We run parts stores at several plants, where heavy crates go from hall to hall by hand and in tug trains.
We need a hand-guided transport cart with electric push assist and an operator's handle. We own the carts and pay for their repairs.

1. Move 1,000 kg in all, cart included, at 4 km/h on the level and up 3% ramps 20 m long. The crate weighs up to 925 kg.
2. Take one crate 800 mm wide, 600 to 1,000 mm long and up to 450 mm high. It is set in from the side, at any place along the cart, and rests on its outer edges. We strap it from above, and every strap point takes 1,000 N downward. Routes cross door sills.
3. One person steers it, and it turns about a point within its own footprint. Hands stay 950 to 1,400 mm above the floor.
4. The handle takes a 400 N pull backward at either end. Whatever the operator steers with survives a twist of 4 N m.
5. An emergency stop from 4 km/h takes at most 1.2 m on the level. Somebody caught between the handle and a wall must get free.
6. It rolls freely when towed at 10 km/h. We fit our own drawbar.
7. It is at most 1,700 mm long, and passes 1,150 mm doors with its wheels at any angle.
8. Wheels must interchange with our stock: plates 140 x 110 mm, M10 bolts at 105 by 75 to 80 mm, 235 mm from floor to plate top.
9. It runs on the 18 V, 5.2 Ah tool batteries that we stock, for 2 km laden, and they change without tools.
10. Dry indoor use, IP40.
11. Our fitters exchange a motor or the handle's electronics on the cart, with hand tools.
12. We buy 300 a year and aim at 4,500 dollars each. The maker is a welding, machining and moulding shop with a small foundry. It has no large drawing press, and two fitters assemble.

---

**What the crate and the floor ask**

1. *Wheel loads.* A 600 mm crate between 30 mm posts can stand with its middle 330 mm from either end. With 925 kg that puts up to 356 kg on a front wheel set and 372 kg on a rear one, before the cart's own weight. I size the driven sets for 480 kg, because floors are uneven, and count double load at a sill.

2. *Thrust.* I take rolling resistance as 2%: 1,000 kg x 9.81 x 0.02 = 196 N. A 3% ramp adds 294 N, so 490 N are needed. Two drives of 300 N give 600 N.

**Where to put the drive**

3. *Two driven fixed castors in front, two swivel castors at the operator's end.* Different wheel speeds steer the cart about a point between the driven wheels. A sprung fifth wheel under the middle would need about 1,200 N of floor pressure for 600 N of thrust at a friction of 0.5. It couldn't steer by speed, and it wouldn't fit the stock castor plates.

4. *Geared motors, not hub motors.* Each 190 mm wheel pair needs 300 N x 0.095 m = 28.5 N m. The chosen 68 x 21 mm motor gives 1.36 N m with a 40 mm rotor. Scaled to a rotor 100 mm across and 50 mm long, inside the wheel, it would give about 20 N m. One can't drive its pair, and one in every wheel would mean four motors to buy, control and repair.

5. *The motor sits 54 mm above the axle.* This leaves the axle free to run right through, and keeps the motor's 85 mm cap 106 mm above the floor.

**From motor to tread**

6. *Ratio.* A planetary stage (sun 18, ring 60) gives 4.33 and a spur pair (17 to 91) gives 5.35, together 23.2. At 91% efficiency, 1.36 x 23.2 x 0.91 = 28.7 N m. At 4 km/h the motor turns at 2,600 rpm and makes 272 rad/s x 0.075 = 20 V, well under 36 V. Both stages run backward freely, as towing needs.

7. *Pinion.* At full thrust the teeth carry 5.32 N m / 8.5 mm = 626 N. On a 14 mm face at module 1 that is about 150 MPa at the root and 840 MPa on the flanks, before load factors. Case-hardened 16MnCr5 bears some 310 and 1,300. The pinion overhangs its nearer bearing by 15 mm, with the bearings 19 mm apart. The 20 degree flanks raise the force to 666 N, so that bearing takes 666 x 34/19 = 1.2 kN, within a 6001's static rating of 2.36 kN.

8. *Axle held at both ends.* Held only beside the motor, its 20 mm end would bear about 307 MPa at 480 kg and twice that at a sill, beyond C45's yield. A 10 mm outer leg carries the other end. With a single 6005 at each end of the hub, the nearer one would take 4.9 kN when both wheels share a sill, under its static rating of about 6.5 kN. But the inner wheel alone would bring it 7.9 kN, and the outer wheel alone would bring the other bearing 7.6 kN, both above that rating. So two 6005 sit side by side at each end. The pairs' middles are 69 mm apart, and the inner wheel alone brings its pair 9.42 kN x 62/69 = 8.5 kN, against 13 kN for the two; how they share the load is to be tested.

9. *Gear case inside the inner wheel.* Its shaft seal has a 105 mm lip. The 93 mm wheel gear passes through, so the hub goes in with its gear already screwed on.

**A frame with no deck**

10. *Side rails.* The crate spans the cart, so two rails carry it and a deck would only add mass. Each is 30 mm square S355 tube. Taken as pinned at the posts, a rail carries 953 N m: 374 MPa with 3 mm walls, above the yield, and 272 MPa with 5 mm. I take 5 mm for rails and posts and weld the joints through, so that the posts share the moment. I then estimate 150 MPa at rest, which stays under the yield when a sill doubles it.

11. *Top rails.* A 1,000 N strap at mid-span gives about 173 MPa in the longer ones with 2 mm walls, measured at the vent hole.

**The operator's end**

12. *Column.* It is 60 mm square and leans 8 degrees. That carries the handle 79 mm further back, so shins keep off the base plate. Under a 400 N pull the overhanging 8 mm base plate alone would bear about 240 MPa at its front bolt holes. Two gussets bring it to about 140 MPa.

13. *Handle.* An 8 mm S355 yoke carries two upright horns. The pull twists its arm to roughly 180 MPa at the screw holes, about half its yield.

14. *Controls.* A spring-centred knob on each horn sets the speed of its own side, so thumb and fingers steer while the hands hold on. At 4 N m its stop pin takes 190 N, or about 106 MPa. A large palm switch faces the operator. Pressed by a body, it drives the cart away for 1.4 s. Backing at 4 km/h, the cart would need 1,000 x 1.11 / (600 + 196) = 1.4 s and 0.8 m just to stop. So the controller caps its backward speed at 1 km/h, from which it stops in 0.35 s and 0.28² / (2 x 0.8) = 0.05 m. If the cart was backing, the 1.4 s count from standstill, but otherwise from the press, and the drives are cut 2 s after the press at the latest. In 1.4 s the spare 600 - 196 = 404 N take the cart 0.4 m away on the level.

15. *Supply.* Two packs in series give 36 V and 187 Wh. They hang on the handle's carrier and slide off upward. At 196 N and an assumed 70% efficiency they last 2.4 km.

16. *Leads.* Two 9 mm leads run down inside the column. Their 14 mm plugs pass a 24 mm grommet one after the other, since 14 + 9 = 23.

**How the volume and price shape the pieces**

- Swivel forks: welded from laser-cut S355 plate. At 600 a year and with no large press, a drawn fork loses on price.
- Drive housing: sand-cast iron with at least 1 degree of draft and no core. The board's room is milled from the solid. Either end takes the cable socket, so one casting serves left and right.
- Drive wheel centres: moulded PA6-GF30 with 0.7 degrees of draft, bored afterwards to press on the hub.
- Swivel wheel centres: die-cast aluminium, with bored bearing seats.
- Treads: rubber, cured onto the centres.
- Gears and swivel races: turned, the gears' teeth hobbed or broached, then case-hardened, and ground on seats and races.
- Carrier, chin and drawer: cut and bent sheet.
- Housing, arm covers and knobs: injection moulded.
- Bought: frameless motors, bearings, shaft seals, switches, relay, packs, plugs and tube clamps.

**Assembly**

1. Weld and coat frame, column, adapter, handle and forks.
2. Cure the treads and press in the wheel bearings.
3. Stack each swivel castor on its M16 kingpin, and set the play with a shim.
4. Build the motors, then the drive castors: seal, axle, motor, hub with wheels, outer leg, board, lid.
5. Bolt the four castors under the frame, the column on its base plate, and the adapter on the column.
6. Build and wire the cockpit, feed its leads down the column, lower it and tighten the clamps.
7. Connect the drives and slide in the packs.

For service, a motor comes off after four M5 screws, and its plug parts as it slides out. The handle's main board, fuses and relay sit in a drawer held by two screws, and each knob lifts out with its sensor after one.

**Check against the brief**

- 1,000 kg in all: missed by a little. The mass budget is 74 kg, but my tally of the pieces is nearer 83.5 kg, and I guess 1.5 kg more for the motor brakes. Until a cart is weighed, hold the crate to 910 kg. I see no cheap way to shed 10 kg: would you accept 1,015 kg, which needs 498 N on the ramp?
- Speed: met, 112 rpm is 4 km/h. Ramp: 490 N of 600 N. That is above the drives' continuous 347 N, so winding heat is to be tested.
- Crate room: met, 1,140 mm between posts and 500 mm high. Strap load: met with one strap to a rail, 173 MPa against a yield of 355. Two at mid-span would bring 346, so places for more are still to be fixed. Sill shocks: the paired hub bearings hold by the sum in 8 if they share the load; to be tested. The drive axle and swivel castors at double load, and the fatigue life of the frame's welds, must still be worked out. So must climbing a sill from standstill: how high are yours?
- Steering: the turning point lies midway between the driven wheels, inside the footprint. Twin wheels on one hub scrub as the cart turns on the spot, so the effort with a full crate far forward is to be tested. Hand height: met, grips and knobs lie 1,080 to 1,237 mm up.
- Grip pull: the steel parts hold by the sums above; whether the clamps slip on their tube under its 73 N m of twist is to be tested. 4 N m: the stop pins hold, and the plastic round them is to be tested.
- Stop: 1.11² / (2 x 0.6) = 1.03 m before rolling resistance helps, to be tested. Freeing a caught person: on the level the cart moves 0.4 m off by the sum in 14, and how hard it presses before that is to be tested. Missed on a 3% ramp with the person below: there 600 - 490 = 110 N gain only 0.1 m, and the cart then creeps back for want of a holding brake. A longer push on slopes must be worked out along with the brakes.
- Towing: up to 7,200 rpm and 59 V in a 3 m bend, against magnets for 10,000 rpm and parts for 80 V. Drag is to be tested.
- Length: met, 1,527 mm. Doors: met, about 1,005 mm with both swivels turned outward.
- Castor plates and height: met, 140 x 110 mm with slots at 105 by 75 to 80 mm, 235 mm up.
- Packs: tool-free change met; range to be tested.
- IP40: gaps are drawn under 1 mm, to be tested.
- Repairs: met, as described.
- Price: not costed; pieces and labour must be added up against 4,500 dollars before release. That count must also show whether two fitters can assemble 300 a year. Welded forks, the shared coreless casting and moulded wheel centres keep the price down.

Holding on a ramp: missed. There is no holding brake, so a laden cart left on a ramp creeps and must be parked on the level. Each motor needs a spring-applied brake that closes at standstill, the two together good for at least 294 N x 0.095 m / 23.2 = 1.2 N m, with a hand release for towing and for freeing someone. Still to be worked out are the rotor shaft's way out through the end cap, the brakes' supply and what it takes from the packs, and a release that is reached from the handle and stays open in tow.

Weak spots still open: a worn tread takes its wheel centre with it. You pay for repairs, so would you accept that? The frame has no prepared seat for the drawbar; to draw one I need its bolt pattern and pull.

To the buyer: the model below still lacks the motor brakes. I won't release it before they are in and you have answered on the weight, sills, treads and drawbar.

design.py (build123d, millimetres) builds the pieces and their assembly, and ends with product, the parts list, where each made piece names the folder of its shop programs. Part 1 of 4:

FILE: design.py
"""Cart with a towable push-assist drive kit: two driven twin-wheel castors, two swivel castors, a column and a cockpit."""
from math import acos, atan2, cos, degrees, hypot, pi, radians, sin, tan

from build123d import *


# ---------------------------------------------------------------- cart frame
FRAME_W, FRAME_L, FRAME_H = 800, 1200, 560
DECK = 235  # top of all four castor plates
TUBE, TUBE_R = 30, 3
SIDE_WALL, END_WALL, TOP_WALL = 5, 3, 2  # of side rails and posts, which bear a crate alone; of the lower end rails; of the top rails
RAIL_X = (FRAME_W - TUBE) / 2
VENT_D, SIDE_VENT = 4, 190 - FRAME_L / 2  # vents of the welded hollows; that of a side rail lies where its moment changes sign
PLATE_L, PLATE_W = 140, 110  # castor top plate, ISO 22883
BOLT_L, BOLT_W, BOLT_W_LEAST, BOLT_HOLE = 105, 80, 75, 11  # its slots, 105 x 75 to 80
PAD_T, PAD_BAR = 10, 30  # pads, bushes and plugs that take the castor bolts
BUSH_D = 16
BASE, BASE_T = 160, 8  # overhanging base plate
GUSSET_ROOT, GUSSET_TIP = 22, 8
BASE_TOP = DECK + TUBE

# ---------------------------------------------------------------- column and adapter
COLUMN, COLUMN_WALL, COLUMN_R = 60, 3, 6
COLUMN_H, COLUMN_LEAN, FLANGE_T = 577, 8, 8
FOOT_Y = -98
COLUMN_RISE = COLUMN_H - 2 * FLANGE_T
HEAD_Y, HEAD_TOP = FOOT_Y - COLUMN_RISE * tan(radians(COLUMN_LEAN)), BASE_TOP + COLUMN_H
HEAD_W, HEAD_L, HEAD_BOLTS = 98, 86, (80, 64)
CABLE_WAY = 44
ADAPTER_D, ADAPTER_WALL, ADAPTER_T = 35, 2.5, 6  # tube for DIN 3015 clamps

# ---------------------------------------------------------------- cockpit: its origin is on the carrier, between the horns
COCKPIT_Y, COCKPIT_Z = -145, 998
CARRIER_W, CARRIER_T, CARRIER_BEND = 280, 6, 6
WEB_Y, CARRIER_BACK = -56, 36
WEB_DROP, TONGUE_DROP, TONGUE_W = 118, 143, 150
CLAMP_L, CLAMP_H, CLAMP_W, CLAMP_PITCH, CLAMP_SEAT = 71, 58, 30, 52, 54.2  # DIN 3015 group 5
CLAMP_Z = (-58, -123)
ADAPTER_Y = WEB_Y + CARRIER_T + CLAMP_H / 2
ADAPTER_L = COCKPIT_Z - CARRIER_T - HEAD_TOP - ADAPTER_T
PACK_X, PACK_Z, PACK_W, PACK_H, PACK_T = 96, -75, 76, 118, 64
SHOE_W, SHOE_H, SHOE_T, SHOE_RISE, SHOE_PITCH = 72, 96, 16, 6, 50
RAIL_TOP, RAIL_GRIP, PACK_LIFT = 40, 35, 78
PALM_Z, PALM_BOX, PALM_DEEP, PALM_D, PALM_PITCH = -56, 85, 52, 94, 68
LEAD_HOLE = 10
LEAD_HOLES_WEB = [(-PACK_X + 22, -45), (PACK_X - 22, -45), (28, -32)]  # two packs and the palm switch
LEAD_HOLES_TOP = [(-43, -27), (43, -27), (31, -14)]
FLOOR_HOLE, RELIEF_HOLE, RELIEF_PITCH, RELIEF_TOP = 28, 25, 11, 3  # the two drive leads leave through a strain relief into the adapter tube
YOKE_T, YOKE_W, YOKE_KNEE, YOKE_RISE, YOKE_BEND, YOKE_ARM = 8, 38, 139, 30, 8, 62
YOKE_BED, YOKE_FRONT, YOKE_BACK, YOKE_NOTCH = 108, -36, 28, (51, -6)  # the bed that carries the drawer
YOKE_BOLTS = [(x, y) for x in (-100, 100) for y in (-27, 18)]
DRAIN = 5  # under each horn the plating bath drains; a screw then closes the hole
HORN_X, HORN_Z, HORN_LEAN = 179.5, 194, 3  # top of the horn tube
HORN_D, HORN_WALL, GRIP_D, GRIP_BORE, GRIP_L = 32, 2, 37, 31.2, 111
HORN_SCREW_Z, HORN_WIRE_Z = -9, -135
COVER_WALL, COVER_GAP, COVER_LOW, COVER_HIGH, COVER_RIB_X, COVER_RIB_Y = 2.5, 0.3, 70, 86, 152, 13
PANEL_Y, PANEL_Z, PANEL_SLOPE = -44, 68.5, 23  # middle of the white face
FACE_TOP_W, FACE_FOOT_W, FACE_H, FACE_T = 234, 247, 89, 1.5
FACE_CHIN, FACE_BROW = 53, 49  # the housing's front, below and above that middle
CASE_WALL, CASE_FOOT_W, CASE_TOP_W, CASE_H = 3, 262, 243, 114
CASE_FRONT, CASE_NAPE, CASE_BACK, CASE_SHELF, CASE_NECK, CASE_CROWN, CASE_DRAFT = -42, 9, 34, 66, 73, 99, 1
FACE_WALL, CHIN_R, CHIN_T = 2.5, 4, 1
CASE_SCREWS = [(x, y) for x in (-131.5, 131.5) for y in (-12, 12)]
BOSS_D, BOSS_H, BOSS_HOLE = 8.4, 15, 3.3
CHIN_SCREWS = [(-117, -33), (117, -33)]
CONTROL_X = {"key": -95, "start": -57, "stop": 0, "selector": 57, "horn": 95}
CONTROL_Y, CONTROL_HOLE, CONTROL_DEEP = -3, 22.3, 36  # IEC 60947-5-1 holes
LAMPS = [(x, 31) for x in (-7, 0, 7)]
TRAY_W, TRAY_H, TRAY_T, TRAY_FRONT, TRAY_BACK = 176, 48, 4, -6, 33  # a drawer for the master board, the fuses, the terminals and the relay
TRAY_SCREWS, PULL_AT = [(-82, 10), (82, 10)], (0, 16)
JAMB_T, JAMB_DEEP, JAMB_LIFT = 1.4, 4, 0.2  # the housing's ribs beside the drawer
MASTER, MASTER_Y, MASTER_LIFT = (150, 32), 10, 3
MASTER_HOLES = [(x, y) for x in (-71, 0, 71) for y in (-12, 12)]
MASTER_PLUGS = {"left control": -60.5, "panel": -41, "supply": -24, "stop": -12, "bus": 12.5, "palm": 26.5, "packs": 38, "relay": 48.5, "right control": 60}
MASTER_ROW = -11
FUSE_X, JUNCTION_X, RELAY_X, UNIT_Z = -52, 5, 58, 34.5  # on the drawer's back
FUSE_L, UNIT_L, EAR_REACH = 44, 28, 4
BOARD_T = 1.6

# ---------------------------------------------------------------- rotary control: its origin is the top of the horn tube
KNOB_D, KNOB_H, KNOB_LIFT, KNOB_FLUTES, KNOB_ROOM, KNOB_TURN = 55, 42, 2, 10, 46, 40
STEM_D, STEM_FLAT, STEM_TOP = 8, 3, 34  # inside of the control
HEAD_SPIGOT, HEAD_FLANGE, ARBOR_D, ARBOR_TOP, HEAD_RECESS = 22, 8, 12, 20, 8
SPRING_WIRE, SPRING_R, SPRING_TURNS, SPRING_PITCH, SPRING_LEG, SPRING_Z, SPRING_PRELOAD = 1.2, 7.25, 4.5, 1.5, 19.5, 10, 30
POST_D, POST_HOLE, POST_L, POST_DEEP, RIB_T = 3, 2.95, 20, 6.5, 2.2
STOP_D, STOP_HOLE, STOP_L, STOP_ROOT, STOP_Z, STOP_LUG = 4, 3.9, 16, 6.5, 4.2, 11.5  # two radial pins; the knob's lug reaches so many degrees to each side of its middle, counted to their axes
STOP_PINS = [Rot(0, 0, 180 + way * (KNOB_TURN + STOP_LUG)) * Pos(STOP_ROOT, 0, STOP_Z) * Rot(0, 90, 0) for way in (1, -1)]
POSTS = [(10, y * (SPRING_R + (SPRING_WIRE + POST_D) / 2)) for y in (-1, 1)]
SENSOR_D, SENSOR_HOLES = 27, [(0, -11), (0, 11)]

# ---------------------------------------------------------------- swivel castor: heights are above the floor
SWIVEL_X, SWIVEL_Y, TRAIL = (FRAME_W - PLATE_W) / 2, PLATE_L / 2, 65
SWIVEL_D, SWIVEL_W, SWIVEL_RIM, SWIVEL_GAP = 180, 44, 140, 3
TOP_T, DISH_DEEP, DISH_FLOOR, DISH_MOUTH, DISH_BEND = 5, 11, 21, 36, 10
HEAD_D, KINGPIN_HOLE = 102, 16.5
CROWN_TOP, CROWN_T, CROWN_FRONT, CROWN_REAR, CROWN_BULGE = 205, 6, 18, -64, 14
BAND_H, BAND_T, LEG_T, LEG_R, LEG_KNEE = 15, 8, 6, 24, 170
FORK_IN = 2 * SWIVEL_W + 3 * SWIVEL_GAP
UPPER_BALL, UPPER_R, UPPER_Z, UPPER_COUNT = 10, 41, 217, 24  # races
LOWER_BALL, LOWER_R, LOWER_Z, LOWER_COUNT = 8, 24, 191, 18
GROOVE, LOWER_CUP_D, FELT_T = 0.53, 66, 1.3  # radius of a race over the diameter of its balls
CROWN_HOLE, CUP_SPIGOT, CONE_PILOT, CONE_FOOT, SHIM_T = 54, 2.5, 22, 9, 0.5  # the shim is chosen at assembly, 0.1 to 1, and sets the races' play
SPOKES, WEB_T, WEB_HALF, HUB_END = 5, 4, 13, 51

# ---------------------------------------------------------------- drive castor: z runs outward along the axle from the motor's seat, y is up
SEAT_X, DRIVE_Y = 275, FRAME_L - PLATE_L / 2
DRIVE_D, DRIVE_W, DRIVE_RIM, DRIVE_GAP = 190, 50, 143, 2
DRIVE_TOP = DECK - DRIVE_D / 2
WALL_R, RECESS_R, RIM_Z, WALL_Z, PAD_Z, SHOULDER_Z = 66, 45, -6, 9, 15, 23
AXLE_BOSS, GEARBOX_D, GEARBOX_RISE, GEARBOX_ROOM = 50, 128, 1, 108  # the gears' case inside the inner wheel; it lies high, 3 clear of the rim where the floor presses that in
SEAL_LAND, SEAL_SEAT, SEAL_W, SEAL_Z = 105, 120, 7, 27  # a DIN 3760 shaft seal in its mouth, wide enough for the wheel gear to pass
GEARBOX_Z, PINION_WAY, LEAD_IN = SEAL_Z + SEAL_W, SEAL_Z + 0.5, 0.5
BOX_W, BOX_FLOOR, BOX_Z, BLOCK_Z = 76, 105, -35, 40
DRIVE_PLATE_Z, DRIVE_PLATE_T, CAST_DRAFT, TOP_STOCK = 15, 10, 1, 4  # middle of the top plate
POCKET_W, POCKET_L, POCKET_Z, POCKET_FLOOR = 62, 90, 16, 112
LID_W, LID_L, LID_T, GASKET_T, LID_SINK = 80, 102, 2, 2, 3.3  # the foam is squeezed by 35% when the lid is flush
LID_HOLES = [(x, y) for x in (-34.5, 34.5) for y in (-37, 37)]
DRIVER, DRIVER_LIFT, DRIVER_THREAD, GAP_PAD_T = (58, 86), 3, 4.5, 3.5
DRIVER_HOLES = [(x, y) for x in (-24.5, 24.5) for y in (-38.5, 38.5)]
DRIVER_SUPPLY, DRIVER_MOTOR, DRIVER_DUMP = [(0, -8), (0, -18.5)], [(x, 29.5) for x in (-10.5, 0, 10.5)], [(x, -29.5) for x in (-23, -19.5)]  # screw terminals
DRIVER_HALL, DRIVER_BUS, DRIVER_PROBE, TERMINAL_H = (14.2, 39.3), (22.5, -30), (-1, -38), 3.5
RESISTOR_D, RESISTOR_L, RESISTOR_SEAT, RESISTOR_WAY, RESISTOR_AT = 12.5, 50, 50.5, 8, (0, 123)  # the brake resistor, a cartridge in the iron of the bridge
SOCKET_Y, SOCKET_Z, SOCKET_X = 120.5, 27, 68.5
INLET_Z, INLET_HOLE, INLET_SCREW, INLET_L, INLET_MATE = BOX_Z + 1.5, 14.5, 13, 20, 10  # the motor's socket
INNER_Z = WALL_Z + DRIVE_GAP
OUTER_Z = INNER_Z + DRIVE_W + DRIVE_GAP
ARM_Z, ARM_T, ARM_R = OUTER_Z + DRIVE_W + DRIVE_GAP, 10, 26  # the outer leg
ARM_SCREWS = [(x, 123) for x in (-20, 20)]
AXLE_END, COLLAR_D, COLLAR_Z = 20, 31, PAD_Z - 1
AXLE_PILOT, AXLE_THREAD, DISC_D, DISC_T = 4, 23, 27, 6  # the axle's seat in the outer leg, and the washer at its other end
WHEEL_SCREWS, WHEEL_PITCH_R, WHEEL_THREAD, SLEEVE_D, WHEEL_BORE_DEEP = 5, 47, 11.5, 12, 10
CENTRE_BORE, SLEEVE_SEAT, SLEEVE_SHORT = 55.88, 11.97, 0.3  # the wheels are pressed on the hub, and the screws squeeze them by what the sleeves are short
HUB_D, HUB_Z, HUB_TIP, FLANGE_Z, HUB_FLANGE, HUB_FLANGE_D = 56, 17, 110, 35, 9, 112  # hub and gearing
GEAR_MODULE, GEAR_TEETH, PINION_TEETH, GEAR_Z, GEAR_W, GEAR_SCREW_R = 1, 91, 17, 11, 14, 35
PLANET_MODULE, SUN_TEETH, PLANET_TEETH, RING_TEETH, PLANET_W = 0.8, 18, 21, 60, 9
BACKLASH = 0.08
MOTOR_Y = GEAR_MODULE * (GEAR_TEETH + PINION_TEETH) / 2
PLANET_R = PLANET_MODULE * (SUN_TEETH + PLANET_TEETH) / 2
GEAR_RATIO, PLANET_RATIO = GEAR_TEETH / PINION_TEETH, 1 + RING_TEETH / SUN_TEETH
MOTOR_D, MOTOR_END, CAP_D, CAP_T, CAP_PILOT = 80, -94, 85, 5, 4
LUG_W, LUG_TOP, LUG_L, ELBOW_Z = 36, 54, 23, MOTOR_END + 8  # the connector's lug on the end cap
LEAD_WAY, ELBOW_SCREW, ELBOW_TAIL = 10, 12.5, 18  # the connector's insulating tail lines the leads' way
SPIGOT_D, SPIGOT_L, PINION_HOLE, MOUNT_PITCH, FLANGE_SCREW_R, CAP_SCREW_R = 36, 7, 20, 64, 35, 37
RING_D, RING_W, RING_Z, CARRIER_Z, CARRIER_PLATE = 60, 10, -38, -28, 7  # inside of the motor
STATOR_D, STATOR_BORE, STACK_Z, STACK_L, WINDING, ROTOR_D, ROTOR_END = 68, 41, -55, 21, 5, 40, -83
LIP_T, WAVE_T, KEY_R, KEY_Z = 2, 1, 32.5, STACK_Z - 4  # the lip and the wave spring that locate the rotor, and the pin that clocks the stator
HALL_D, HALL_BORE, HALL_HOLES, HALL_R, HALL_PLUG, HALL_LIFT = 62, 24, [(-26, 0), (26, 0)], 17, (0, 24), 2
STATOR_SEAT, PIN_SEAT = STATOR_D - 0.09, 5.97  # the stator is shrunk in, and stays tight at 100 C
PRESS, BEARING_FIT, HUB_FIT = 0.04, 0.008, 0.02  # interference of pressed seats, of the motor's bearings (k5, K6), and of those in wheels (N7)

# ---------------------------------------------------------------- standard parts
BEARINGS = {"608": (8, 22, 7), "6001": (12, 28, 8), "6004": (20, 42, 12), "6005": (25, 47, 12)}  # bore, outside, width
CAP_HEAD = {2: (3.8, 1.5), 3: (5.5, 2.5), 4: (7, 3), 5: (8.5, 4), 6: (10, 5), 8: (13, 6)}  # ISO 4762: head, key
HEX_HEAD = {8: (13, 5.3), 10: (16, 6.4), 12: (18, 7.5), 16: (24, 10)}  # ISO 4017: across flats, height
LOCKNUT = {10: (8.4, 11.4), 12: (10.8, 14.4), 16: (14.8, 19.6)}  # hexagon, overall
WASHER = {8: (8.4, 16, 1.6)}  # ISO 7089
CLEAR = {2: 2.2, 3: 3.4, 4: 4.5, 5: 5.5, 6: 6.6, 8: 9, 10: 11, 12: 12.5}
SINK = 2.24  # ISO 10642: head over thread
UP, DOWN = (Align.CENTER, Align.CENTER, Align.MIN), (Align.CENTER, Align.CENTER, Align.MAX)
FLIP = Rot(180, 0, 0)


# ================================================================ sketches
def outline(points, plane=Plane.XY):
    """A closed sketch. A corner (u, v, r) is rounded by r, or chamfered by -r."""
    corners = []
    for before, point, after in zip(points[-1:] + points[:-1], points, points[1:] + points[:1]):
        at, size = Vector(point[:2]), point[2] if len(point) > 2 else 0
        back, on = (Vector(before[:2]) - at).normalized(), (Vector(after[:2]) - at).normalized()
        half = acos(max(-1, min(1, back.dot(on)))) / 2
        reach = size / tan(half) if size > 0 else -size
        middle = at + (back + on).normalized() * (size / sin(half) - size) if size > 0 else None
        corners.append((at + back * reach, middle, at + on * reach))
    with BuildSketch(plane) as sketch:
        with BuildLine():
            for (start, middle, end), following in zip(corners, corners[1:] + corners[:1]):
                if middle is not None:
                    ThreePointArc(start, middle, end)
                elif start != end:
                    Line(start, end)
                if (following[0] - end).length > 1e-6:
                    Line(end, following[0])
        make_face()
    return sketch.sketch


def profile(points):
    """The half section (radius, z) of a round piece."""
    return outline(points, Plane.XZ)


def mirrored(half):
    """Corners of an outline that is symmetric about u = 0, from those of its right half."""
    return half + [(-u, *rest) for u, *rest in reversed(half)]


def polar(radius, angle):
    return radius * cos(radians(angle)), radius * sin(radians(angle))


def touch(point, centre, radius, side):
    """Where a line from the point touches a circle."""
    u, v = point[0] - centre[0], point[1] - centre[1]
    du, dv = polar(radius, degrees(atan2(v, u) + side * acos(radius / hypot(u, v))))
    return centre[0] + du, centre[1] + dv


def tooth_flank(module, teeth, tip, root, thinned):
    """Radius and half angle of a 20 degree involute tooth, from root to tip."""
    pitch = module * teeth / 2
    base, start = pitch * cos(radians(20)), pitch - root * module
    involute = lambda r: tan(acos(base / r)) - acos(base / r)
    half = lambda r: degrees((pi * module / 2 - thinned) / (2 * pitch) + involute(pitch) - involute(max(r, base)))
    low, high = max(base, start), pitch + tip * module
    radii = [start] * (start < base) + [low + (high - low) * k / 4 for k in range(5)]
    return [(r, half(r)) for r in radii]


def gear_outline(module, teeth, tip=1, root=1.25, thinned=BACKLASH):
    """Involute teeth, the first of them on +X."""
    flank = tooth_flank(module, teeth, tip, root, thinned)
    with BuildSketch() as sketch:
        with BuildLine():
            for k in range(teeth):
                rising, falling = ([polar(r, 360 * k / teeth + way * a) for r, a in flank] for way in (-1, 1))
                for side in (rising, falling):
                    if len(side) > 5:
                        Line(side[0], side[1])
                    ThreePointArc(side[-5], side[-3], side[-1])
                Line(rising[-1], falling[-1])
                Line(falling[0], polar(flank[0][0], 360 * (k + 1) / teeth - flank[0][1]))
        make_face()
    return sketch.sketch


def castor_slots(plane=Plane.XY):
    """The four slots of a castor plate, whose length lies along v."""
    with BuildSketch(plane) as sketch:
        with GridLocations((BOLT_W + BOLT_W_LEAST) / 2, BOLT_L, 2, 2):
            SlotCenterToCenter((BOLT_W - BOLT_W_LEAST) / 2, BOLT_HOLE)
    return sketch.sketch


def ring(outside, bore, length):
    with BuildPart() as p:
        Cylinder(outside / 2, length, align=UP)
        Hole(bore / 2)
    return p.part


def drafted(radius, height, lean):
    """A boss, or the room of a hole, that widens upward by lean."""
    with BuildPart() as p:
        Cone(radius, radius + lean * height, height, align=UP)
    return p.part


# ================================================================ cart frame
def box_section(size, wall, radius, plane):
    with BuildSketch(plane) as sketch:
        RectangleRounded(size, size, radius)
        if radius > wall:
            RectangleRounded(size - 2 * wall, size - 2 * wall, radius - wall, mode=Mode.SUBTRACT)
        else:
            Rectangle(size - 2 * wall, size - 2 * wall, mode=Mode.SUBTRACT)
    return sketch.sketch


def rail(length, wall, bushes=(), vent=0, mitred=False):
    """Square tube along X, with a vent underneath and holes for thread bushes."""
    with BuildPart() as p:
        extrude(box_section(TUBE, wall, TUBE_R, Plane.YZ), length / 2, both=True)
        if mitred:
            extrude(outline(mirrored([(length / 2 + TUBE / 2, -TUBE), (length / 2 - 1.5 * TUBE, TUBE)])), TUBE, both=True, mode=Mode.INTERSECT)
        with Locations((vent, 0)):
            Cylinder(VENT_D / 2, TUBE, align=DOWN, mode=Mode.SUBTRACT)
        if bushes:
            with Locations(*bushes):
                Hole(BUSH_D / 2)
    return p.part


BOLT_INSET = (PLATE_L - BOLT_L) / 2  # of the castor bolts, from the frame's ends
DRIVE_BOLT_X = [SEAT_X + DRIVE_PLATE_Z + way * BOLT_W / 2 for way in (-1, 1)]
SIDE_BUSHES = [(BOLT_INSET + BOLT_L - FRAME_L / 2, 0)]
REAR_BUSHES = [(side * (SWIVEL_X - BOLT_W / 2), BOLT_INSET - TUBE / 2) for side in (-1, 1)]
FRONT_BUSHES = [(side * x, TUBE / 2 - BOLT_INSET) for side in (-1, 1) for x in DRIVE_BOLT_X]
PAD_REACH = BOLT_INSET + BOLT_L - TUBE  # pads start in the frame's inside corner
SWIVEL_PAD_HOLES = [(FRAME_W / 2 - TUBE - SWIVEL_X + BOLT_W / 2, PAD_REACH)]
DRIVE_PAD_HOLES = [(FRAME_W / 2 - TUBE - x, PAD_REACH) for x in DRIVE_BOLT_X]
PLUG = TUBE - 2 * SIDE_WALL - 0.2
PLUG_HOLE = (0, BOLT_INSET - TUBE / 2)


def make_top_side_rail():
    return rail(FRAME_L, TOP_WALL, mitred=True)


def make_top_cross_rail():
    return rail(FRAME_W, TOP_WALL, mitred=True)


def make_side_rail():
    """With 925 kg on 600 of the two side rails, rail and posts bear 150 MPa at rest, and stay under their yield at a sill that doubles it."""
    return rail(FRAME_L - 2 * TUBE, SIDE_WALL, SIDE_BUSHES, SIDE_VENT)


def make_rear_rail():
    return rail(FRAME_W - 2 * TUBE, END_WALL, REAR_BUSHES)


def make_front_rail():
    return rail(FRAME_W - 2 * TUBE, END_WALL, FRONT_BUSHES)


def make_post():
    with BuildPart() as p:
        extrude(box_section(TUBE, SIDE_WALL, TUBE_R, Plane.XY), FRAME_H - TUBE)
    return p.part


def make_thread_bush():
    return ring(BUSH_D, 10, TUBE)


def make_post_plug():
    with BuildPart() as p:
        with BuildSketch():
            RectangleRounded(PLUG, PLUG, 1)
        extrude(amount=PAD_T)
        with Locations(PLUG_HOLE):
            Hole(10 / 2)
    return p.part


def pad(holes):
    """An angle of flat bar that closes a corner of the frame."""
    (u, v), half = holes[0], PAD_BAR / 2
    with BuildPart() as p:
        extrude(outline([(u - half, 0), (u + half, 0), (u + half, v + half, half), (0, v + half), (0, v - half), (u - half, v - half, 8)]), PAD_T, dir=(0, 0, 1))
        with Locations(*holes):
            Hole(10 / 2)
    return p.part


def make_swivel_pad():
    return pad(SWIVEL_PAD_HOLES)


def make_drive_pad():
    return pad(DRIVE_PAD_HOLES)


def make_base_plate():
    with BuildPart() as p:
        extrude(outline(mirrored([(BASE / 2, -BASE, 3), (BASE / 2, 0)])), BASE_T, dir=(0, 0, 1))
        with Locations((0, FOOT_Y)):
            Hole(CABLE_WAY / 2)
            with GridLocations(BOLT_L, BOLT_W, 2, 2):
                Hole(BOLT_HOLE / 2)
    return p.part


def make_gusset():
    with BuildPart() as p:
        extrude(outline([(0, 0), (4 - BASE, 0), (4 - BASE, -GUSSET_TIP, 2), (0, -GUSSET_ROOT)]), BASE_T, dir=(0, 0, 1))
    return p.part


# ================================================================ column and adapter
COLUMN_L = COLUMN_RISE / cos(radians(COLUMN_LEAN))
ADAPTER_OFFSET = COCKPIT_Y + ADAPTER_Y - HEAD_Y


def make_column():
    with BuildPart() as p:
        extrude(box_section(COLUMN, COLUMN_WALL, COLUMN_R, Plane.XY.offset(-COLUMN)), COLUMN_L + 2 * COLUMN)
        level = (0, *polar(1, 90 - COLUMN_LEAN))
        split(bisect_by=Plane((0, 0, 0), z_dir=level), keep=Keep.TOP)
        split(bisect_by=Plane((0, 0, COLUMN_L), z_dir=level), keep=Keep.BOTTOM)
    return p.part


def flange(width, length, thickness, pitch, hole, way, offset=0):
    with BuildPart() as p:
        with BuildSketch():
            RectangleRounded(width, length, 6)
        extrude(amount=thickness)
        with GridLocations(*pitch, 2, 2):
            Hole(hole / 2)
        with Locations((0, offset)):
            Hole(way / 2)
    return p.part


def make_foot_flange():
    return flange(PLATE_L, PLATE_W, FLANGE_T, (BOLT_L, BOLT_W), BOLT_HOLE, CABLE_WAY)


def make_head_flange():
    return flange(HEAD_W, HEAD_L, FLANGE_T, HEAD_BOLTS, 8, FLOOR_HOLE + 7, ADAPTER_OFFSET)


def make_adapter_flange():
    return flange(HEAD_W, HEAD_L, ADAPTER_T, HEAD_BOLTS, CLEAR[8], FLOOR_HOLE, ADAPTER_OFFSET)


def make_adapter_tube():
    return ring(ADAPTER_D, ADAPTER_D - 2 * ADAPTER_WALL, ADAPTER_L)


# ================================================================ cockpit
WEB = Plane((0, WEB_Y, 0), x_dir=(1, 0, 0), z_dir=(0, -1, 0))  # the carrier's face toward the operator
FACE = Plane((0, PANEL_Y, PANEL_Z), x_dir=(1, 0, 0), z_dir=(0, *polar(1, 180 - PANEL_SLOPE)))
ARM = Plane((YOKE_KNEE, 0, 0), x_dir=(cos(radians(YOKE_RISE)), 0, sin(radians(YOKE_RISE))), z_dir=(-sin(radians(YOKE_RISE)), 0, cos(radians(YOKE_RISE))))
HORN = Pos(HORN_X, 0, HORN_Z) * Rot(0, -HORN_LEAN, 0)
HORN_L = (HORN.position - ARM.origin - ARM.z_dir * YOKE_T).dot(ARM.z_dir) / cos(radians(YOKE_RISE - HORN_LEAN))
CLAMP_HOLES = [(side * CLAMP_PITCH / 2, z) for z in CLAMP_Z for side in (-1, 1)]
SHOE_HOLES = [(side * PACK_X, PACK_Z + SHOE_RISE + way * SHOE_PITCH / 2) for side in (-1, 1) for way in (-1, 1)]
PALM_HOLES = [(way * PALM_PITCH / 2, PALM_Z - way * PALM_PITCH / 2) for way in (-1, 1)]
UNIT_HOLES = [(x + way * (length / 2 + EAR_REACH), UNIT_Z) for x, length in ((FUSE_X, FUSE_L), (JUNCTION_X, UNIT_L), (RELAY_X, UNIT_L)) for way in (-1, 1)]
TRAY_WALL = Plane((0, TRAY_BACK - TRAY_T, 0), x_dir=(1, 0, 0), z_dir=(0, -1, 0))  # the inside of the drawer's back
MASTER_SCREWS = [(x, MASTER_Y + y) for x, y in MASTER_HOLES]


def make_carrier():
    back, outer = WEB_Y + CARRIER_T, CARRIER_BEND + CARRIER_T
    with BuildPart() as p:
        extrude(outline([(WEB_Y, -TONGUE_DROP), (back, -TONGUE_DROP), (back, -CARRIER_T, CARRIER_BEND), (CARRIER_BACK, -CARRIER_T), (CARRIER_BACK, 0), (WEB_Y, 0, outer)], Plane.YZ), CARRIER_W / 2, both=True)
        extrude(outline(mirrored([(TONGUE_W / 2, -TONGUE_DROP, 6), (TONGUE_W / 2, -WEB_DROP, 4), (CARRIER_W / 2, -WEB_DROP, 6), (CARRIER_W / 2, 0)]), WEB), CARRIER_W, both=True, mode=Mode.INTERSECT)
        for plane, groups in ((WEB, ((6, CLAMP_HOLES), (CLEAR[5], SHOE_HOLES + PALM_HOLES), (LEAD_HOLE, LEAD_HOLES_WEB))),
                              (Plane.XY, ((CLEAR[6], YOKE_BOLTS), (CLEAR[4], CASE_SCREWS + TRAY_SCREWS), (4, CHIN_SCREWS), (LEAD_HOLE, LEAD_HOLES_TOP), (RELIEF_HOLE, [(0, ADAPTER_Y)])))):
            with BuildSketch(plane):
                for diameter, places in groups:
                    with Locations(*places):
                        Circle(diameter / 2)
            extrude(amount=-CARRIER_T, mode=Mode.SUBTRACT)
    return p.part


def make_yoke():
    half, inset = YOKE_W / 2, YOKE_T * tan(radians(YOKE_RISE / 2))
    straight = (YOKE_BEND + YOKE_T) * tan(radians(YOKE_RISE / 2))  # the arm is flat from here on
    under, over = ARM.from_local_coords((straight, 0, 0)), ARM.from_local_coords((straight, 0, YOKE_T))
    with BuildPart() as p:
        extrude(outline([(0, 0), (YOKE_KNEE, 0, YOKE_BEND + YOKE_T), (under.X, under.Z), (over.X, over.Z), (YOKE_KNEE - inset, YOKE_T, YOKE_BEND), (0, YOKE_T)], Plane.XZ), half, both=True)
        with BuildSketch(ARM):
            with Locations((straight, 0)):
                Rectangle(YOKE_ARM - straight, YOKE_W, align=(Align.MIN, Align.CENTER))
            with Locations((YOKE_ARM, 0)):
                Circle(half)
                Circle(DRAIN / 2, mode=Mode.SUBTRACT)
        extrude(amount=YOKE_T)
        mirror(about=Plane.YZ)
        extrude(outline(mirrored([(YOKE_BED, YOKE_FRONT, 4), (YOKE_BED, YOKE_BACK, 4), (TRAY_W / 2, YOKE_BACK, 1), (TRAY_W / 2, TRAY_BACK, 1)])), YOKE_T, dir=(0, 0, 1))
        extrude(outline(mirrored([(YOKE_NOTCH[0], 2 * YOKE_FRONT), (*YOKE_NOTCH, 6)])), YOKE_T, dir=(0, 0, 1), mode=Mode.SUBTRACT)
        with Locations(*YOKE_BOLTS):
            Hole(6 / 2)
        with Locations(*CASE_SCREWS, *TRAY_SCREWS):
            Hole(CLEAR[4] / 2)
    return p.part


def make_board_tray():
    """It lies on the yoke, closes the housing's back, and pulls out by its knob once two screws are undone from below."""
    inner = TRAY_BACK - TRAY_T
    with BuildPart() as p:
        extrude(outline([(TRAY_FRONT, 0), (TRAY_BACK, 0, 2 * TRAY_T), (TRAY_BACK, TRAY_H), (inner, TRAY_H), (inner, TRAY_T, TRAY_T), (TRAY_FRONT, TRAY_T)], Plane.YZ), TRAY_W / 2, both=True)
        for size, places in ((3, MASTER_SCREWS), (4, TRAY_SCREWS)):
            with Locations(*places):
                Cylinder(size / 2, TRAY_T, align=UP, mode=Mode.SUBTRACT)
        with BuildSketch(TRAY_WALL):
            with Locations(*UNIT_HOLES):
                Circle(3 / 2)
            with Locations(PULL_AT):
                Circle(4 / 2)
        extrude(amount=-TRAY_T, mode=Mode.SUBTRACT)
    return p.part


def make_horn_tube():
    with BuildPart() as p:
        Cylinder(HORN_D / 2, HORN_L + HORN_D, align=DOWN)
        Hole(HORN_D / 2 - HORN_WALL)
        mitre = radians(YOKE_RISE - HORN_LEAN)
        split(bisect_by=Plane((0, 0, -HORN_L), z_dir=(-sin(mitre), 0, cos(mitre))), keep=Keep.TOP)
        with BuildSketch(Plane.YZ):
            with Locations((0, HORN_SCREW_Z)):
                Circle(CLEAR[4] / 2)
            with Locations((0, HORN_WIRE_Z)):
                Circle(LEAD_HOLE / 2)
        extrude(amount=-HORN_D, mode=Mode.SUBTRACT)
    return p.part


def make_grip():
    bore = GRIP_BORE / 2
    with BuildPart() as p:
        revolve(profile([(bore, 0), (bore, -GRIP_L, -0.5), (GRIP_D / 2, -GRIP_L), (GRIP_D / 2, 0, 0.8)]))
        with BuildSketch(Plane.YZ):  # notch for the control's screw
            SlotCenterToCenter(-2 * HORN_SCREW_Z, 8.5, rotation=90)
        extrude(amount=-GRIP_D, mode=Mode.SUBTRACT)
    return p.part


def case_side(inset):
    """The housing as the operator sees it, narrower by inset."""
    lean = (CASE_FOOT_W - CASE_TOP_W) / 2 / CASE_H
    return outline(mirrored([(CASE_FOOT_W / 2 - inset + 10 * lean, -10), (CASE_TOP_W / 2 - inset - 10 * lean, CASE_H + 10)]), Plane.XZ)


def face_outline(gap, plane):
    return outline(mirrored([(FACE_FOOT_W / 2 + gap, -FACE_H / 2 - gap, 2 + gap), (FACE_TOP_W / 2 + gap, FACE_H / 2 + gap, 2 + gap)]), plane)


def face_holes(plane, lamp, play=0):
    with BuildSketch(plane) as sketch:
        with Locations(*[(x, CONTROL_Y) for x in CONTROL_X.values()]):
            Circle(CONTROL_HOLE / 2 + play)
        with Locations(*LAMPS):
            Circle(lamp / 2)
    return sketch.sketch


CHIN = FACE.from_local_coords((0, -FACE_CHIN, 0))
CHIN_SLOPE = degrees(atan2(CHIN.Z, CASE_FRONT - CHIN.Y))


def case_body(wall, front):
    """The housing's outside, or its inside behind these walls. It runs on below the floor."""
    low, brow = (FACE.from_local_coords((0, v, -front)) for v in (-CASE_H, FACE_BROW - wall))
    back, nape, lean = CASE_BACK - wall, CASE_NAPE - wall, tan(radians(CASE_DRAFT))
    shelf, neck, crown = CASE_SHELF - 0.75 * wall, CASE_NECK - 0.75 * wall, CASE_CROWN - 0.7 * wall
    side = [(low.Y, low.Z), (back - low.Z * lean, low.Z), (back - shelf * lean, shelf, 5 - wall), (nape + (crown - neck) * lean, neck, 2 + wall), (nape, crown, 5 - wall), (brow.Y, brow.Z, 4 - wall)]
    with BuildPart() as p:
        extrude(outline(side, Plane.YZ), CASE_FOOT_W, both=True)
        extrude(case_side(wall), CASE_H, both=True, mode=Mode.INTERSECT)
        if not wall:
            fillet([e for e in p.edges() if abs(e.center().X) > CASE_TOP_W / 2 - 1 and e.center().Z > 1], 1.8)
    return p.part


def case_floor():
    """What lies above the housing's lower edge, which rises to the chin."""
    front = FACE.from_local_coords((0, CASE_H, 0))
    with BuildPart() as p:
        extrude(outline([(CASE_FRONT, 0), (2 * CASE_BACK, 0), (2 * CASE_BACK, front.Z), (front.Y, front.Z), (CHIN.Y, CHIN.Z, CHIN_R)], Plane.YZ), CASE_FOOT_W, both=True)
    return p.part


def case_openings():
    """The seat of the face, and the holes for its controls and lamps. A slide forms them, so their walls run along Y."""
    floor, shear = FACE.offset(-FACE_T), tan(radians(PANEL_SLOPE)) / 2
    with BuildPart() as p:
        extrude(face_outline(0.3 + shear * FACE_T, Plane(floor.location * Pos(0, shear * FACE_T))), CASE_H, dir=(0, -1, 0))
        extrude(face_holes(Plane(floor.location * Pos(0, -shear * FACE_WALL)), 5, shear * FACE_WALL), FACE_WALL / cos(radians(PANEL_SLOPE)), dir=(0, 1, 0))
    return p.part


def case_outside():
    """With its screw bosses, which stand on the yoke under the arm covers"""
    with BuildPart() as p:
        add(case_body(0, 0))
        with Locations(*[(x, y, YOKE_T) for x, y in CASE_SCREWS]):
            add(drafted(BOSS_D / 2, BOSS_H, -0.02))
    return p.part


def case_inside():
    """A rib at each end of the drawer closes the corner under its bend"""
    with BuildPart() as p:
        add(case_body(CASE_WALL, FACE_T + FACE_WALL))
        with BuildSketch(Plane.XY.offset(YOKE_T + JAMB_LIFT)):
            with Locations(*[(side * (TRAY_W / 2 + JAMB_T), CASE_BACK - CASE_WALL) for side in (-1, 1)]):
                Rectangle(JAMB_T, 2 * JAMB_DEEP)
        extrude(amount=CASE_NECK, taper=-0.5, mode=Mode.SUBTRACT)
    return p.part


def make_panel_housing():
    with BuildPart() as p:
        add(case_outside())
        add(case_floor(), mode=Mode.INTERSECT)
        add([case_inside(), case_openings()], mode=Mode.SUBTRACT)
        with Locations(*[(x, y, YOKE_T) for x, y in CASE_SCREWS]):
            add(drafted(BOSS_HOLE / 2, BOSS_H - 2.5, -0.01), mode=Mode.SUBTRACT)
        # notches for the yoke, the horns' leads, the drawer and the horn's sound; they leave gaps under 1
        notch = mirrored([(YOKE_W / 2 + 0.8, -1), (YOKE_W / 2 + 0.5, YOKE_T), (2.5, YOKE_T), (2.3, YOKE_T + 1.8)])
        extrude(outline(notch, Plane.YZ), CASE_FOOT_W, both=True, mode=Mode.SUBTRACT)
        with BuildSketch(Plane.XZ.offset(-CASE_BACK)):
            add(outline(mirrored([(TRAY_W / 2 + 0.9, 0), (TRAY_W / 2 + 0.4, YOKE_T + TRAY_H + 0.6)])))
            with Locations(*[(TRAY_W / 2 + 23 + 4 * k, 0) for k in range(4)]):
                Trapezoid(0.9, 3, 89, align=(Align.CENTER, Align.MIN))
        extrude(amount=CASE_WALL + JAMB_DEEP + 1.5, mode=Mode.SUBTRACT)
    return p.part


CHIN_W, CHIN_TIP_W, CHIN_L, CHIN_FOOT, CHIN_EAR = 255, 252, 25.5, -36.5, 14  # it narrows with the housing's side walls


def chin_foot(tip):
    x, y = CHIN_SCREWS[1]
    return mirrored([(CHIN_TIP_W / 2, tip), (CHIN_W / 2, CASE_FRONT), (CHIN_W / 2, y + 6, 2), (x - CHIN_EAR / 2, y + 6, 2), (x - CHIN_EAR / 2, CHIN_FOOT, 1)])


def make_panel_chin():
    """Closes the housing under its overhang, which a mould can't core."""
    (dy, dz), (ny, nz) = polar(CHIN_L, 180 - CHIN_SLOPE), polar(CHIN_T, 90 - CHIN_SLOPE)
    inset = CHIN_T * tan(radians(CHIN_SLOPE / 2))
    with BuildPart() as p:
        extrude(outline([(0, 0), (0, CHIN_T), (CASE_FRONT + inset, CHIN_T, CHIN_T), (CASE_FRONT + dy + ny, dz + nz), (CASE_FRONT + dy, dz), (CASE_FRONT, 0, 2 * CHIN_T)], Plane.YZ), CHIN_W / 2, both=True)
        extrude(outline(chin_foot(CASE_FRONT + dy)), CHIN_L, dir=(0, 0, 1), mode=Mode.INTERSECT)
        with Locations(*CHIN_SCREWS):
            Cylinder(CLEAR[4] / 2, CHIN_T, align=UP, mode=Mode.SUBTRACT)
    return p.part


def make_panel_face():
    with BuildPart() as p:
        extrude(face_outline(0, Plane.XY), FACE_T, dir=(0, 0, 1))
        extrude(face_holes(Plane.XY, 3.1), FACE_T, mode=Mode.SUBTRACT)
    return p.part


def cover_body(inset):
    """The arm from the housing to the horn, lofted from a wide foot to the grip."""
    with BuildPart() as p:
        for z, centre, radius, root in ((0, 193, 24, 28), (COVER_HIGH, 186, 21, 22)):
            with BuildSketch(Plane.XY.offset(z)):
                with BuildLine():
                    corner, r = (CASE_TOP_W / 2 - 10, root - inset), radius - inset
                    u, v = touch(corner, (centre, 0), r, -1)
                    Polyline((u, v), corner, (corner[0], -corner[1]), (u, -v))
                    ThreePointArc((u, -v), (centre + r, 0), (u, v))
                make_face()
        loft(ruled=True)
        knee, end = (HORN * Pos(x, 0, -GRIP_L - inset) for x in (-GRIP_D / 2 - 4, GRIP_D))  # the grip's end bears on the top
        extrude(outline([(100, COVER_LOW - 7 - inset), (knee.position.X, knee.position.Z, 12), (end.position.X, end.position.Z), (230, 120), (100, 120)], Plane.XZ), 40, both=True, mode=Mode.SUBTRACT)
    return p.part


def make_arm_cover():
    """It slides down the horn tube, sits on the yoke's arm by two ribs, and is held down by the grip."""
    with BuildPart() as hollow:
        add(cover_body(COVER_WALL))
        with BuildSketch():  # ribs
            with Locations((COVER_RIB_X, -COVER_RIB_Y - 10), (COVER_RIB_X, COVER_RIB_Y + 10)):
                Rectangle(1.2, 20)
        extrude(amount=COVER_HIGH, taper=-0.5, mode=Mode.SUBTRACT)
    with BuildPart() as p:
        add(cover_body(0))
        add(hollow.part, mode=Mode.SUBTRACT)
        for floor in (ARM, Plane.XY.offset(COVER_GAP)):
            split(bisect_by=floor, keep=Keep.TOP)
        extrude(case_side(-COVER_GAP), CASE_H, both=True, mode=Mode.SUBTRACT)
        across = Plane(ARM.origin, x_dir=(0, 1, 0), z_dir=ARM.x_dir)
        extrude(outline(mirrored([(YOKE_W / 2 + 0.4, -1), (YOKE_W / 2 + 0.2, YOKE_T)]), across), YOKE_ARM / 2, dir=ARM.x_dir, mode=Mode.SUBTRACT)
        with Locations(Pos((HORN * Pos(0, 0, -GRIP_L - COVER_WALL / 2)).position)):
            Cone(HORN_D / 2 + 0.4, HORN_D / 2 + 0.2, 8, mode=Mode.SUBTRACT)
    return p.part


def board(sketch, holes, hole):
    with BuildPart() as p:
        extrude(sketch, BOARD_T, dir=(0, 0, 1))
        with Locations(*holes):
            Hole(hole / 2)
    return p.part


def make_master_board():
    return board(outline(mirrored([(MASTER[0] / 2, way * MASTER[1] / 2, 2) for way in (-1, 1)])), MASTER_HOLES, 3.2)


# ================================================================ rotary control
def make_control_head():
    """Plugs the horn tube, and is the plain bearing of the stem."""
    seat = HORN_D / 2 - HORN_WALL - 0.1
    with BuildPart() as p:
        revolve(profile([(9, -HEAD_SPIGOT), (seat, -HEAD_SPIGOT, -0.5), (seat, 0), (GRIP_D / 2 - 1, 0), (GRIP_D / 2 - 1, HEAD_FLANGE, -0.5), (ARBOR_D / 2, HEAD_FLANGE), (ARBOR_D / 2, ARBOR_TOP, -0.5),
                         (STEM_D / 2, ARBOR_TOP), (STEM_D / 2, HEAD_RECESS - HEAD_SPIGOT), (9, HEAD_RECESS - HEAD_SPIGOT)]))
        with Locations(*[(x, y, HEAD_FLANGE) for x, y in POSTS]):
            Hole(POST_HOLE / 2, POST_DEEP)
        with Locations(*STOP_PINS):
            Cylinder(STOP_HOLE / 2, STOP_L, align=UP, mode=Mode.SUBTRACT)
        with Locations(*[(x, y, -HEAD_SPIGOT) for x, y in SENSOR_HOLES]):
            Cylinder(2 / 2, 7, align=UP, mode=Mode.SUBTRACT)
        with Locations(Pos(-seat, 0, HORN_SCREW_Z) * Rot(0, -90, 0)):
            Hole(4 / 2, seat)
    return p.part


STEM_COLLAR = HEAD_RECESS - HEAD_SPIGOT - 0.2


def make_control_stem():
    r = STEM_D / 2 - 0.04
    with BuildPart() as p:
        revolve(profile([(0, STEM_COLLAR - 2.3), (3.05, STEM_COLLAR - 2.3), (3.05, STEM_COLLAR - 4.8), (5.5, STEM_COLLAR - 4.8, -0.3), (5.5, STEM_COLLAR), (r, STEM_COLLAR), (r, STEM_TOP, -0.4), (0, STEM_TOP)]))
        with Locations((0, 0, STEM_TOP)):
            Hole(4 / 2, 10)
        with Locations((-STEM_FLAT, 0, ARBOR_TOP)):
            Box(STEM_D, STEM_D, STEM_TOP, align=(Align.MAX, Align.CENTER, Align.MIN), mode=Mode.SUBTRACT)
    return p.part


def make_knob():
    top, tip = KNOB_LIFT + KNOB_H, KNOB_LIFT + 0.5
    flank = [(-x, x * tan(radians(STOP_LUG)) - (STOP_D / 2 + 0.04) / cos(radians(STOP_LUG))) for x in (19.5, 23.6)]
    with BuildPart() as p:
        for z, size in ((KNOB_LIFT, 1), (top, 0.97)):
            with BuildSketch(Plane.XY.offset(z)):
                Circle(size * KNOB_D / 2)
                with PolarLocations(size * (KNOB_D / 2 + 3.6), KNOB_FLUTES):
                    Circle(size * 5.4, mode=Mode.SUBTRACT)
        loft(ruled=True)
        revolve(profile([(0, 0), (KNOB_D / 2 + 2, 0), (KNOB_D / 2 + 2, top - 6), (KNOB_D / 2 - 4, top, 4), (0, top)]), mode=Mode.INTERSECT)
        revolve(profile([(0, 0), (KNOB_ROOM / 2, 0), (KNOB_ROOM / 2 - 0.8, top - 3, 2), (7.2, top - 3, 1), (6.8, ARBOR_TOP + 0.2), (0, ARBOR_TOP + 0.2)]), mode=Mode.SUBTRACT)
        with BuildSketch(Plane.XY.offset(tip)):
            add(outline(flank + [(x, -y) for x, y in reversed(flank)]))  # a lug stops on the pins
            for way in (-1, 1):  # two ribs carry the spring's legs
                with Locations((19.1, way * (SPRING_R + (SPRING_WIRE + RIB_T) / 2 + 0.05))):
                    Rectangle(6, RIB_T)
        extrude(amount=top - tip - 2.5, taper=-0.5)
        with BuildSketch(Plane.XY.offset(ARBOR_TOP)):
            Circle(STEM_D / 2 + 0.1)
            with Locations((-STEM_FLAT - 0.13, 0)):
                Rectangle(STEM_D, 2 * STEM_D, align=(Align.MAX, Align.CENTER), mode=Mode.SUBTRACT)
        extrude(amount=STEM_TOP - ARBOR_TOP, taper=0.5, mode=Mode.SUBTRACT)
        revolve(profile([(0, STEM_TOP), (CLEAR[4] / 2, STEM_TOP), (CLEAR[4] / 2, STEM_TOP + 3), (4, STEM_TOP + 3), (4.15, top), (0, top)]), mode=Mode.SUBTRACT)
    return p.part


def make_centring_spring():
    rise = SPRING_TURNS * SPRING_PITCH
    with BuildPart() as p:
        with Locations((0, 0, -SPRING_WIRE / 2 - 0.02)):
            add(ring(2 * SPRING_R + SPRING_WIRE + 0.04, 2 * SPRING_R - SPRING_WIRE - 0.04, rise + SPRING_WIRE + 0.04))
        with BuildSketch(Plane.YZ):
            with Locations((SPRING_R, 0), (-SPRING_R, rise)):
                Circle(SPRING_WIRE / 2)
        extrude(amount=SPRING_LEG)
    return p.part


def make_sensor_board():
    with BuildSketch() as disc:
        Circle(SENSOR_D / 2)
    return board(disc.sketch, SENSOR_HOLES, CLEAR[2])


# ================================================================ swivel castor
def dish(radius):
    """Corners of the top plate's upper and lower face, from the axis outward."""
    shift = TOP_T * tan(atan2(DISH_DEEP, DISH_MOUTH - DISH_FLOOR) / 2)
    upper = [(0, -DISH_DEEP), (DISH_FLOOR, -DISH_DEEP, DISH_BEND), (DISH_MOUTH, 0, DISH_BEND + TOP_T), (radius, 0)]
    lower = [(0, -DISH_DEEP - TOP_T), (DISH_FLOOR + shift, -DISH_DEEP - TOP_T, DISH_BEND + TOP_T), (DISH_MOUTH + shift, -TOP_T, DISH_BEND), (radius, -TOP_T)]
    return upper, lower

def make_top_plate():
    upper, lower = dish(PLATE_L)
    with BuildPart() as p:
        revolve(profile(lower + upper[::-1]))
        with BuildSketch():
            RectangleRounded(PLATE_W, PLATE_L, 12)
        extrude(amount=2 * DISH_DEEP, both=True, mode=Mode.INTERSECT)
        extrude(castor_slots(), -TOP_T, mode=Mode.SUBTRACT)
        Hole(KINGPIN_HOLE / 2)
    return p.part


def race(ball_d):
    """Radius of a race, and how far its floor and its wall lie from the middle of a ball, which touches it at 45 degrees."""
    radius = GROOVE * ball_d
    return radius, radius - (radius - ball_d / 2) * cos(pi / 4)


def make_upper_cone():
    """Its origin is the middle of the upper ball circle."""
    ball, rim, floor = UPPER_BALL / 2, DECK - TOP_T - UPPER_Z, DECK - TOP_T - DISH_DEEP - UPPER_Z
    shoulder, (radius, reach) = LOWER_Z + LOWER_BALL / 2 - 1 + SHIM_T - UPPER_Z, race(UPPER_BALL)
    with BuildPart() as p:
        revolve(profile([(KINGPIN_HOLE / 2, shoulder - 5), (CONE_PILOT / 2 - 0.06, shoulder - 5, -0.5), (CONE_PILOT / 2 - 0.06, shoulder), (14, shoulder), (14, 1 - ball, 1), (UPPER_R - reach, 1 - ball, -0.5), (UPPER_R - reach, reach, radius),
                         (HEAD_D / 2, reach, -0.5), (HEAD_D / 2, rim, -1), (DISH_MOUTH + 6, rim), (DISH_FLOOR + 5, floor), (KINGPIN_HOLE / 2, floor)]))
    return p.part


def cup(ball_d, pitch_r, seat, outside):
    """A cup that opens upward; its origin is the middle of its ball circle, and seat its depth to the crown."""
    ball, spigot, (radius, reach) = ball_d / 2, CROWN_HOLE / 2 - 0.1, race(ball_d)
    with BuildPart() as p:
        revolve(profile([(18, -seat - CUP_SPIGOT), (spigot, -seat - CUP_SPIGOT, -0.5), (spigot, -seat), (outside / 2, -seat, -1), (outside / 2, ball - 1, -0.5), (pitch_r + reach, ball - 1), (pitch_r + reach, -reach, radius), (18, -reach)]))
    return p.part


def make_upper_cup():
    return cup(UPPER_BALL, UPPER_R, UPPER_Z - CROWN_TOP, HEAD_D)


def make_lower_cup():
    return cup(LOWER_BALL, LOWER_R, CROWN_TOP - CROWN_T - LOWER_Z, LOWER_CUP_D)


def make_lower_cone():
    ball, rim, (radius, reach) = LOWER_BALL / 2, LOWER_CUP_D / 2 - 1, race(LOWER_BALL)
    with BuildPart() as p:
        revolve(profile([(KINGPIN_HOLE / 2, -CONE_FOOT), (rim, -CONE_FOOT, -1), (rim, -reach), (LOWER_R - reach, -reach, radius), (LOWER_R - reach, ball - 1, -0.5),
                         (CONE_PILOT / 2, ball - 1, -0.5), (CONE_PILOT / 2, ball - 7), (KINGPIN_HOLE / 2, ball - 7)]))
    return p.part


def make_upper_felt():
    """Oiled felt on a cup's rim wipes its cone, and keeps dirt out of the greased race"""
    return ring(HEAD_D - 1, 2 * UPPER_R + UPPER_BALL + 1, FELT_T)


def make_lower_felt():
    return ring(LOWER_CUP_D - 1, 2 * LOWER_R + LOWER_BALL + 1, FELT_T)


def make_fork_crown():
    """The fork is welded from plate, where large lots are pressed"""
    half = FORK_IN / 2
    with BuildPart() as p:
        with BuildSketch():
            with BuildLine():
                Line((half, CROWN_REAR), (half, CROWN_FRONT))
                ThreePointArc((half, CROWN_FRONT), (0, hypot(half, CROWN_FRONT)), (-half, CROWN_FRONT))
                Line((-half, CROWN_FRONT), (-half, CROWN_REAR))
                ThreePointArc((-half, CROWN_REAR), (0, CROWN_REAR - CROWN_BULGE), (half, CROWN_REAR))
            make_face()
        extrude(amount=CROWN_T)
        Hole(CROWN_HOLE / 2)
    return p.part


def make_fork_band():
    half = FORK_IN / 2
    with BuildPart() as p:
        with BuildSketch():
            with BuildLine():
                for y in (0, BAND_T):
                    ThreePointArc((-half, y), (0, y - CROWN_BULGE), (half, y))
                for x in (-half, half):
                    Line((x, 0), (x, BAND_T))
            make_face()
        extrude(amount=BAND_H)
    return p.part


def make_fork_leg():
    """Its origin is on the wheel's axle."""
    top = CROWN_TOP - SWIVEL_D / 2
    rear, front, knee = (TRAIL + CROWN_REAR - 3, top), (TRAIL + CROWN_FRONT, top), (TRAIL + CROWN_FRONT, LEG_KNEE - SWIVEL_D / 2)
    with BuildPart() as p:
        with BuildSketch():
            with BuildLine():
                Polyline(touch(knee, (0, 0), LEG_R, -1), knee, front, rear, touch(rear, (0, 0), LEG_R, 1))
                ThreePointArc(touch(rear, (0, 0), LEG_R, 1), (0, -LEG_R), touch(knee, (0, 0), LEG_R, -1))
            make_face()
            fillet(vertices().filter_by(lambda v: abs(v.Y - knee[1]) < 0.1), 40)
        extrude(amount=LEG_T)
        Hole(CLEAR[12] / 2)
    return p.part


RIM_CROWN = 0.8  # draft of the rim, from its middle


def swivel_centre(bore):
    """Hub, rim and a web that is folded into five spokes on each side; bore: the upper half of the hub's inside."""
    half, rim, hub, floor = SWIVEL_W / 2, SWIVEL_RIM / 2, HUB_END / 2, WEB_T - WEB_HALF
    apex, spread = 4.3 / sin(pi / SPOKES / 2), tan(pi / SPOKES / 2)
    with BuildPart() as pocket:
        wedge = outline(mirrored([(run * spread, apex + run) for run in (4, rim)]), Plane.XY.offset(floor))
        extrude(wedge, WEB_HALF - floor + 0.5, dir=(0, 0, 1), taper=-12)
        revolve(profile([(hub + 1.6, floor), (rim - 4.8, floor), (rim - 3.1, half), (hub + 0.1, half)]), mode=Mode.INTERSECT)
    with BuildPart() as p:
        with Locations((0, 0, -WEB_HALF)):
            add(ring(SWIVEL_RIM - 4, HUB_END - 2, 2 * WEB_HALF))
        revolve(profile([(rim, -half), (rim + RIM_CROWN, 0), (rim, half), (rim - 3, half), (rim - 4.2, 0), (rim - 3, -half)]))
        boss = [(hub + 1, 0), (hub, half, 1), *bore]
        revolve(profile(boss + [(r, -z, *rest) for r, z, *rest in boss[:0:-1] if z]))
        with PolarLocations(0, SPOKES):
            with Locations(Pos(), FLIP):
                add(pocket.part, mode=Mode.SUBTRACT)
    return p.part


def make_swivel_centre():
    _, seat, width = BEARINGS["6004"]
    half, bore = SWIVEL_W / 2, (seat - HUB_FIT) / 2
    return swivel_centre([(bore, half, -0.5), (bore, half - width), (seat / 2 - 1.5, half - width)])


def tread(inside, diameter, width):
    """Crowned tread about z = 0."""
    half, shoulder = width / 2, diameter / 2 - 6
    with BuildPart() as p:
        with BuildSketch(Plane.XZ):
            with BuildLine():
                Polyline((shoulder, -half), *inside, (shoulder, half))
                ThreePointArc((shoulder, half), (diameter / 2, 0), (shoulder, -half))
            make_face()
            fillet(vertices().group_by(Axis.X)[-1], 8)
        revolve()
    return p.part


def make_swivel_tread():
    return tread([(SWIVEL_RIM / 2, -SWIVEL_W / 2), (SWIVEL_RIM / 2 + RIM_CROWN, 0), (SWIVEL_RIM / 2, SWIVEL_W / 2)], SWIVEL_D, SWIVEL_W)


def make_axle_tube():
    r = BEARINGS["6004"][0] / 2 - 0.01
    with BuildPart() as p:
        revolve(profile([(CLEAR[12] / 2, 0), (r, 0, -0.6), (r, FORK_IN, -0.6), (CLEAR[12] / 2, FORK_IN)]))
    return p.part


def make_wheel_spacer():
    return ring(25, 21, SWIVEL_GAP)


def make_bearing_spacer():
    return ring(25, 21, SWIVEL_W - 2 * BEARINGS["6004"][2])


# ================================================================ drive castor
TOP = Plane((0, DRIVE_TOP, 0), x_dir=(1, 0, 0), z_dir=(0, 1, 0))  # the housing's top face; v runs inward
MOUNT_HOLES = [(x * MOUNT_PITCH / 2, y * MOUNT_PITCH / 2) for x in (-1, 1) for y in (-1, 1)]
SEAT_RUNS = [(-60, RIM_Z - 2), (BLOCK_Z + 1, 90)]  # milled seats for the bolt heads
SEAT_END, SEAT_CUTTER = BOX_W / 2 + 3, 10


def recess_outline(stock, plane):
    r = RECESS_R - stock
    return outline(mirrored([(r, -r, r), (r, BOX_FLOOR - 3 - stock, 11)]), plane)
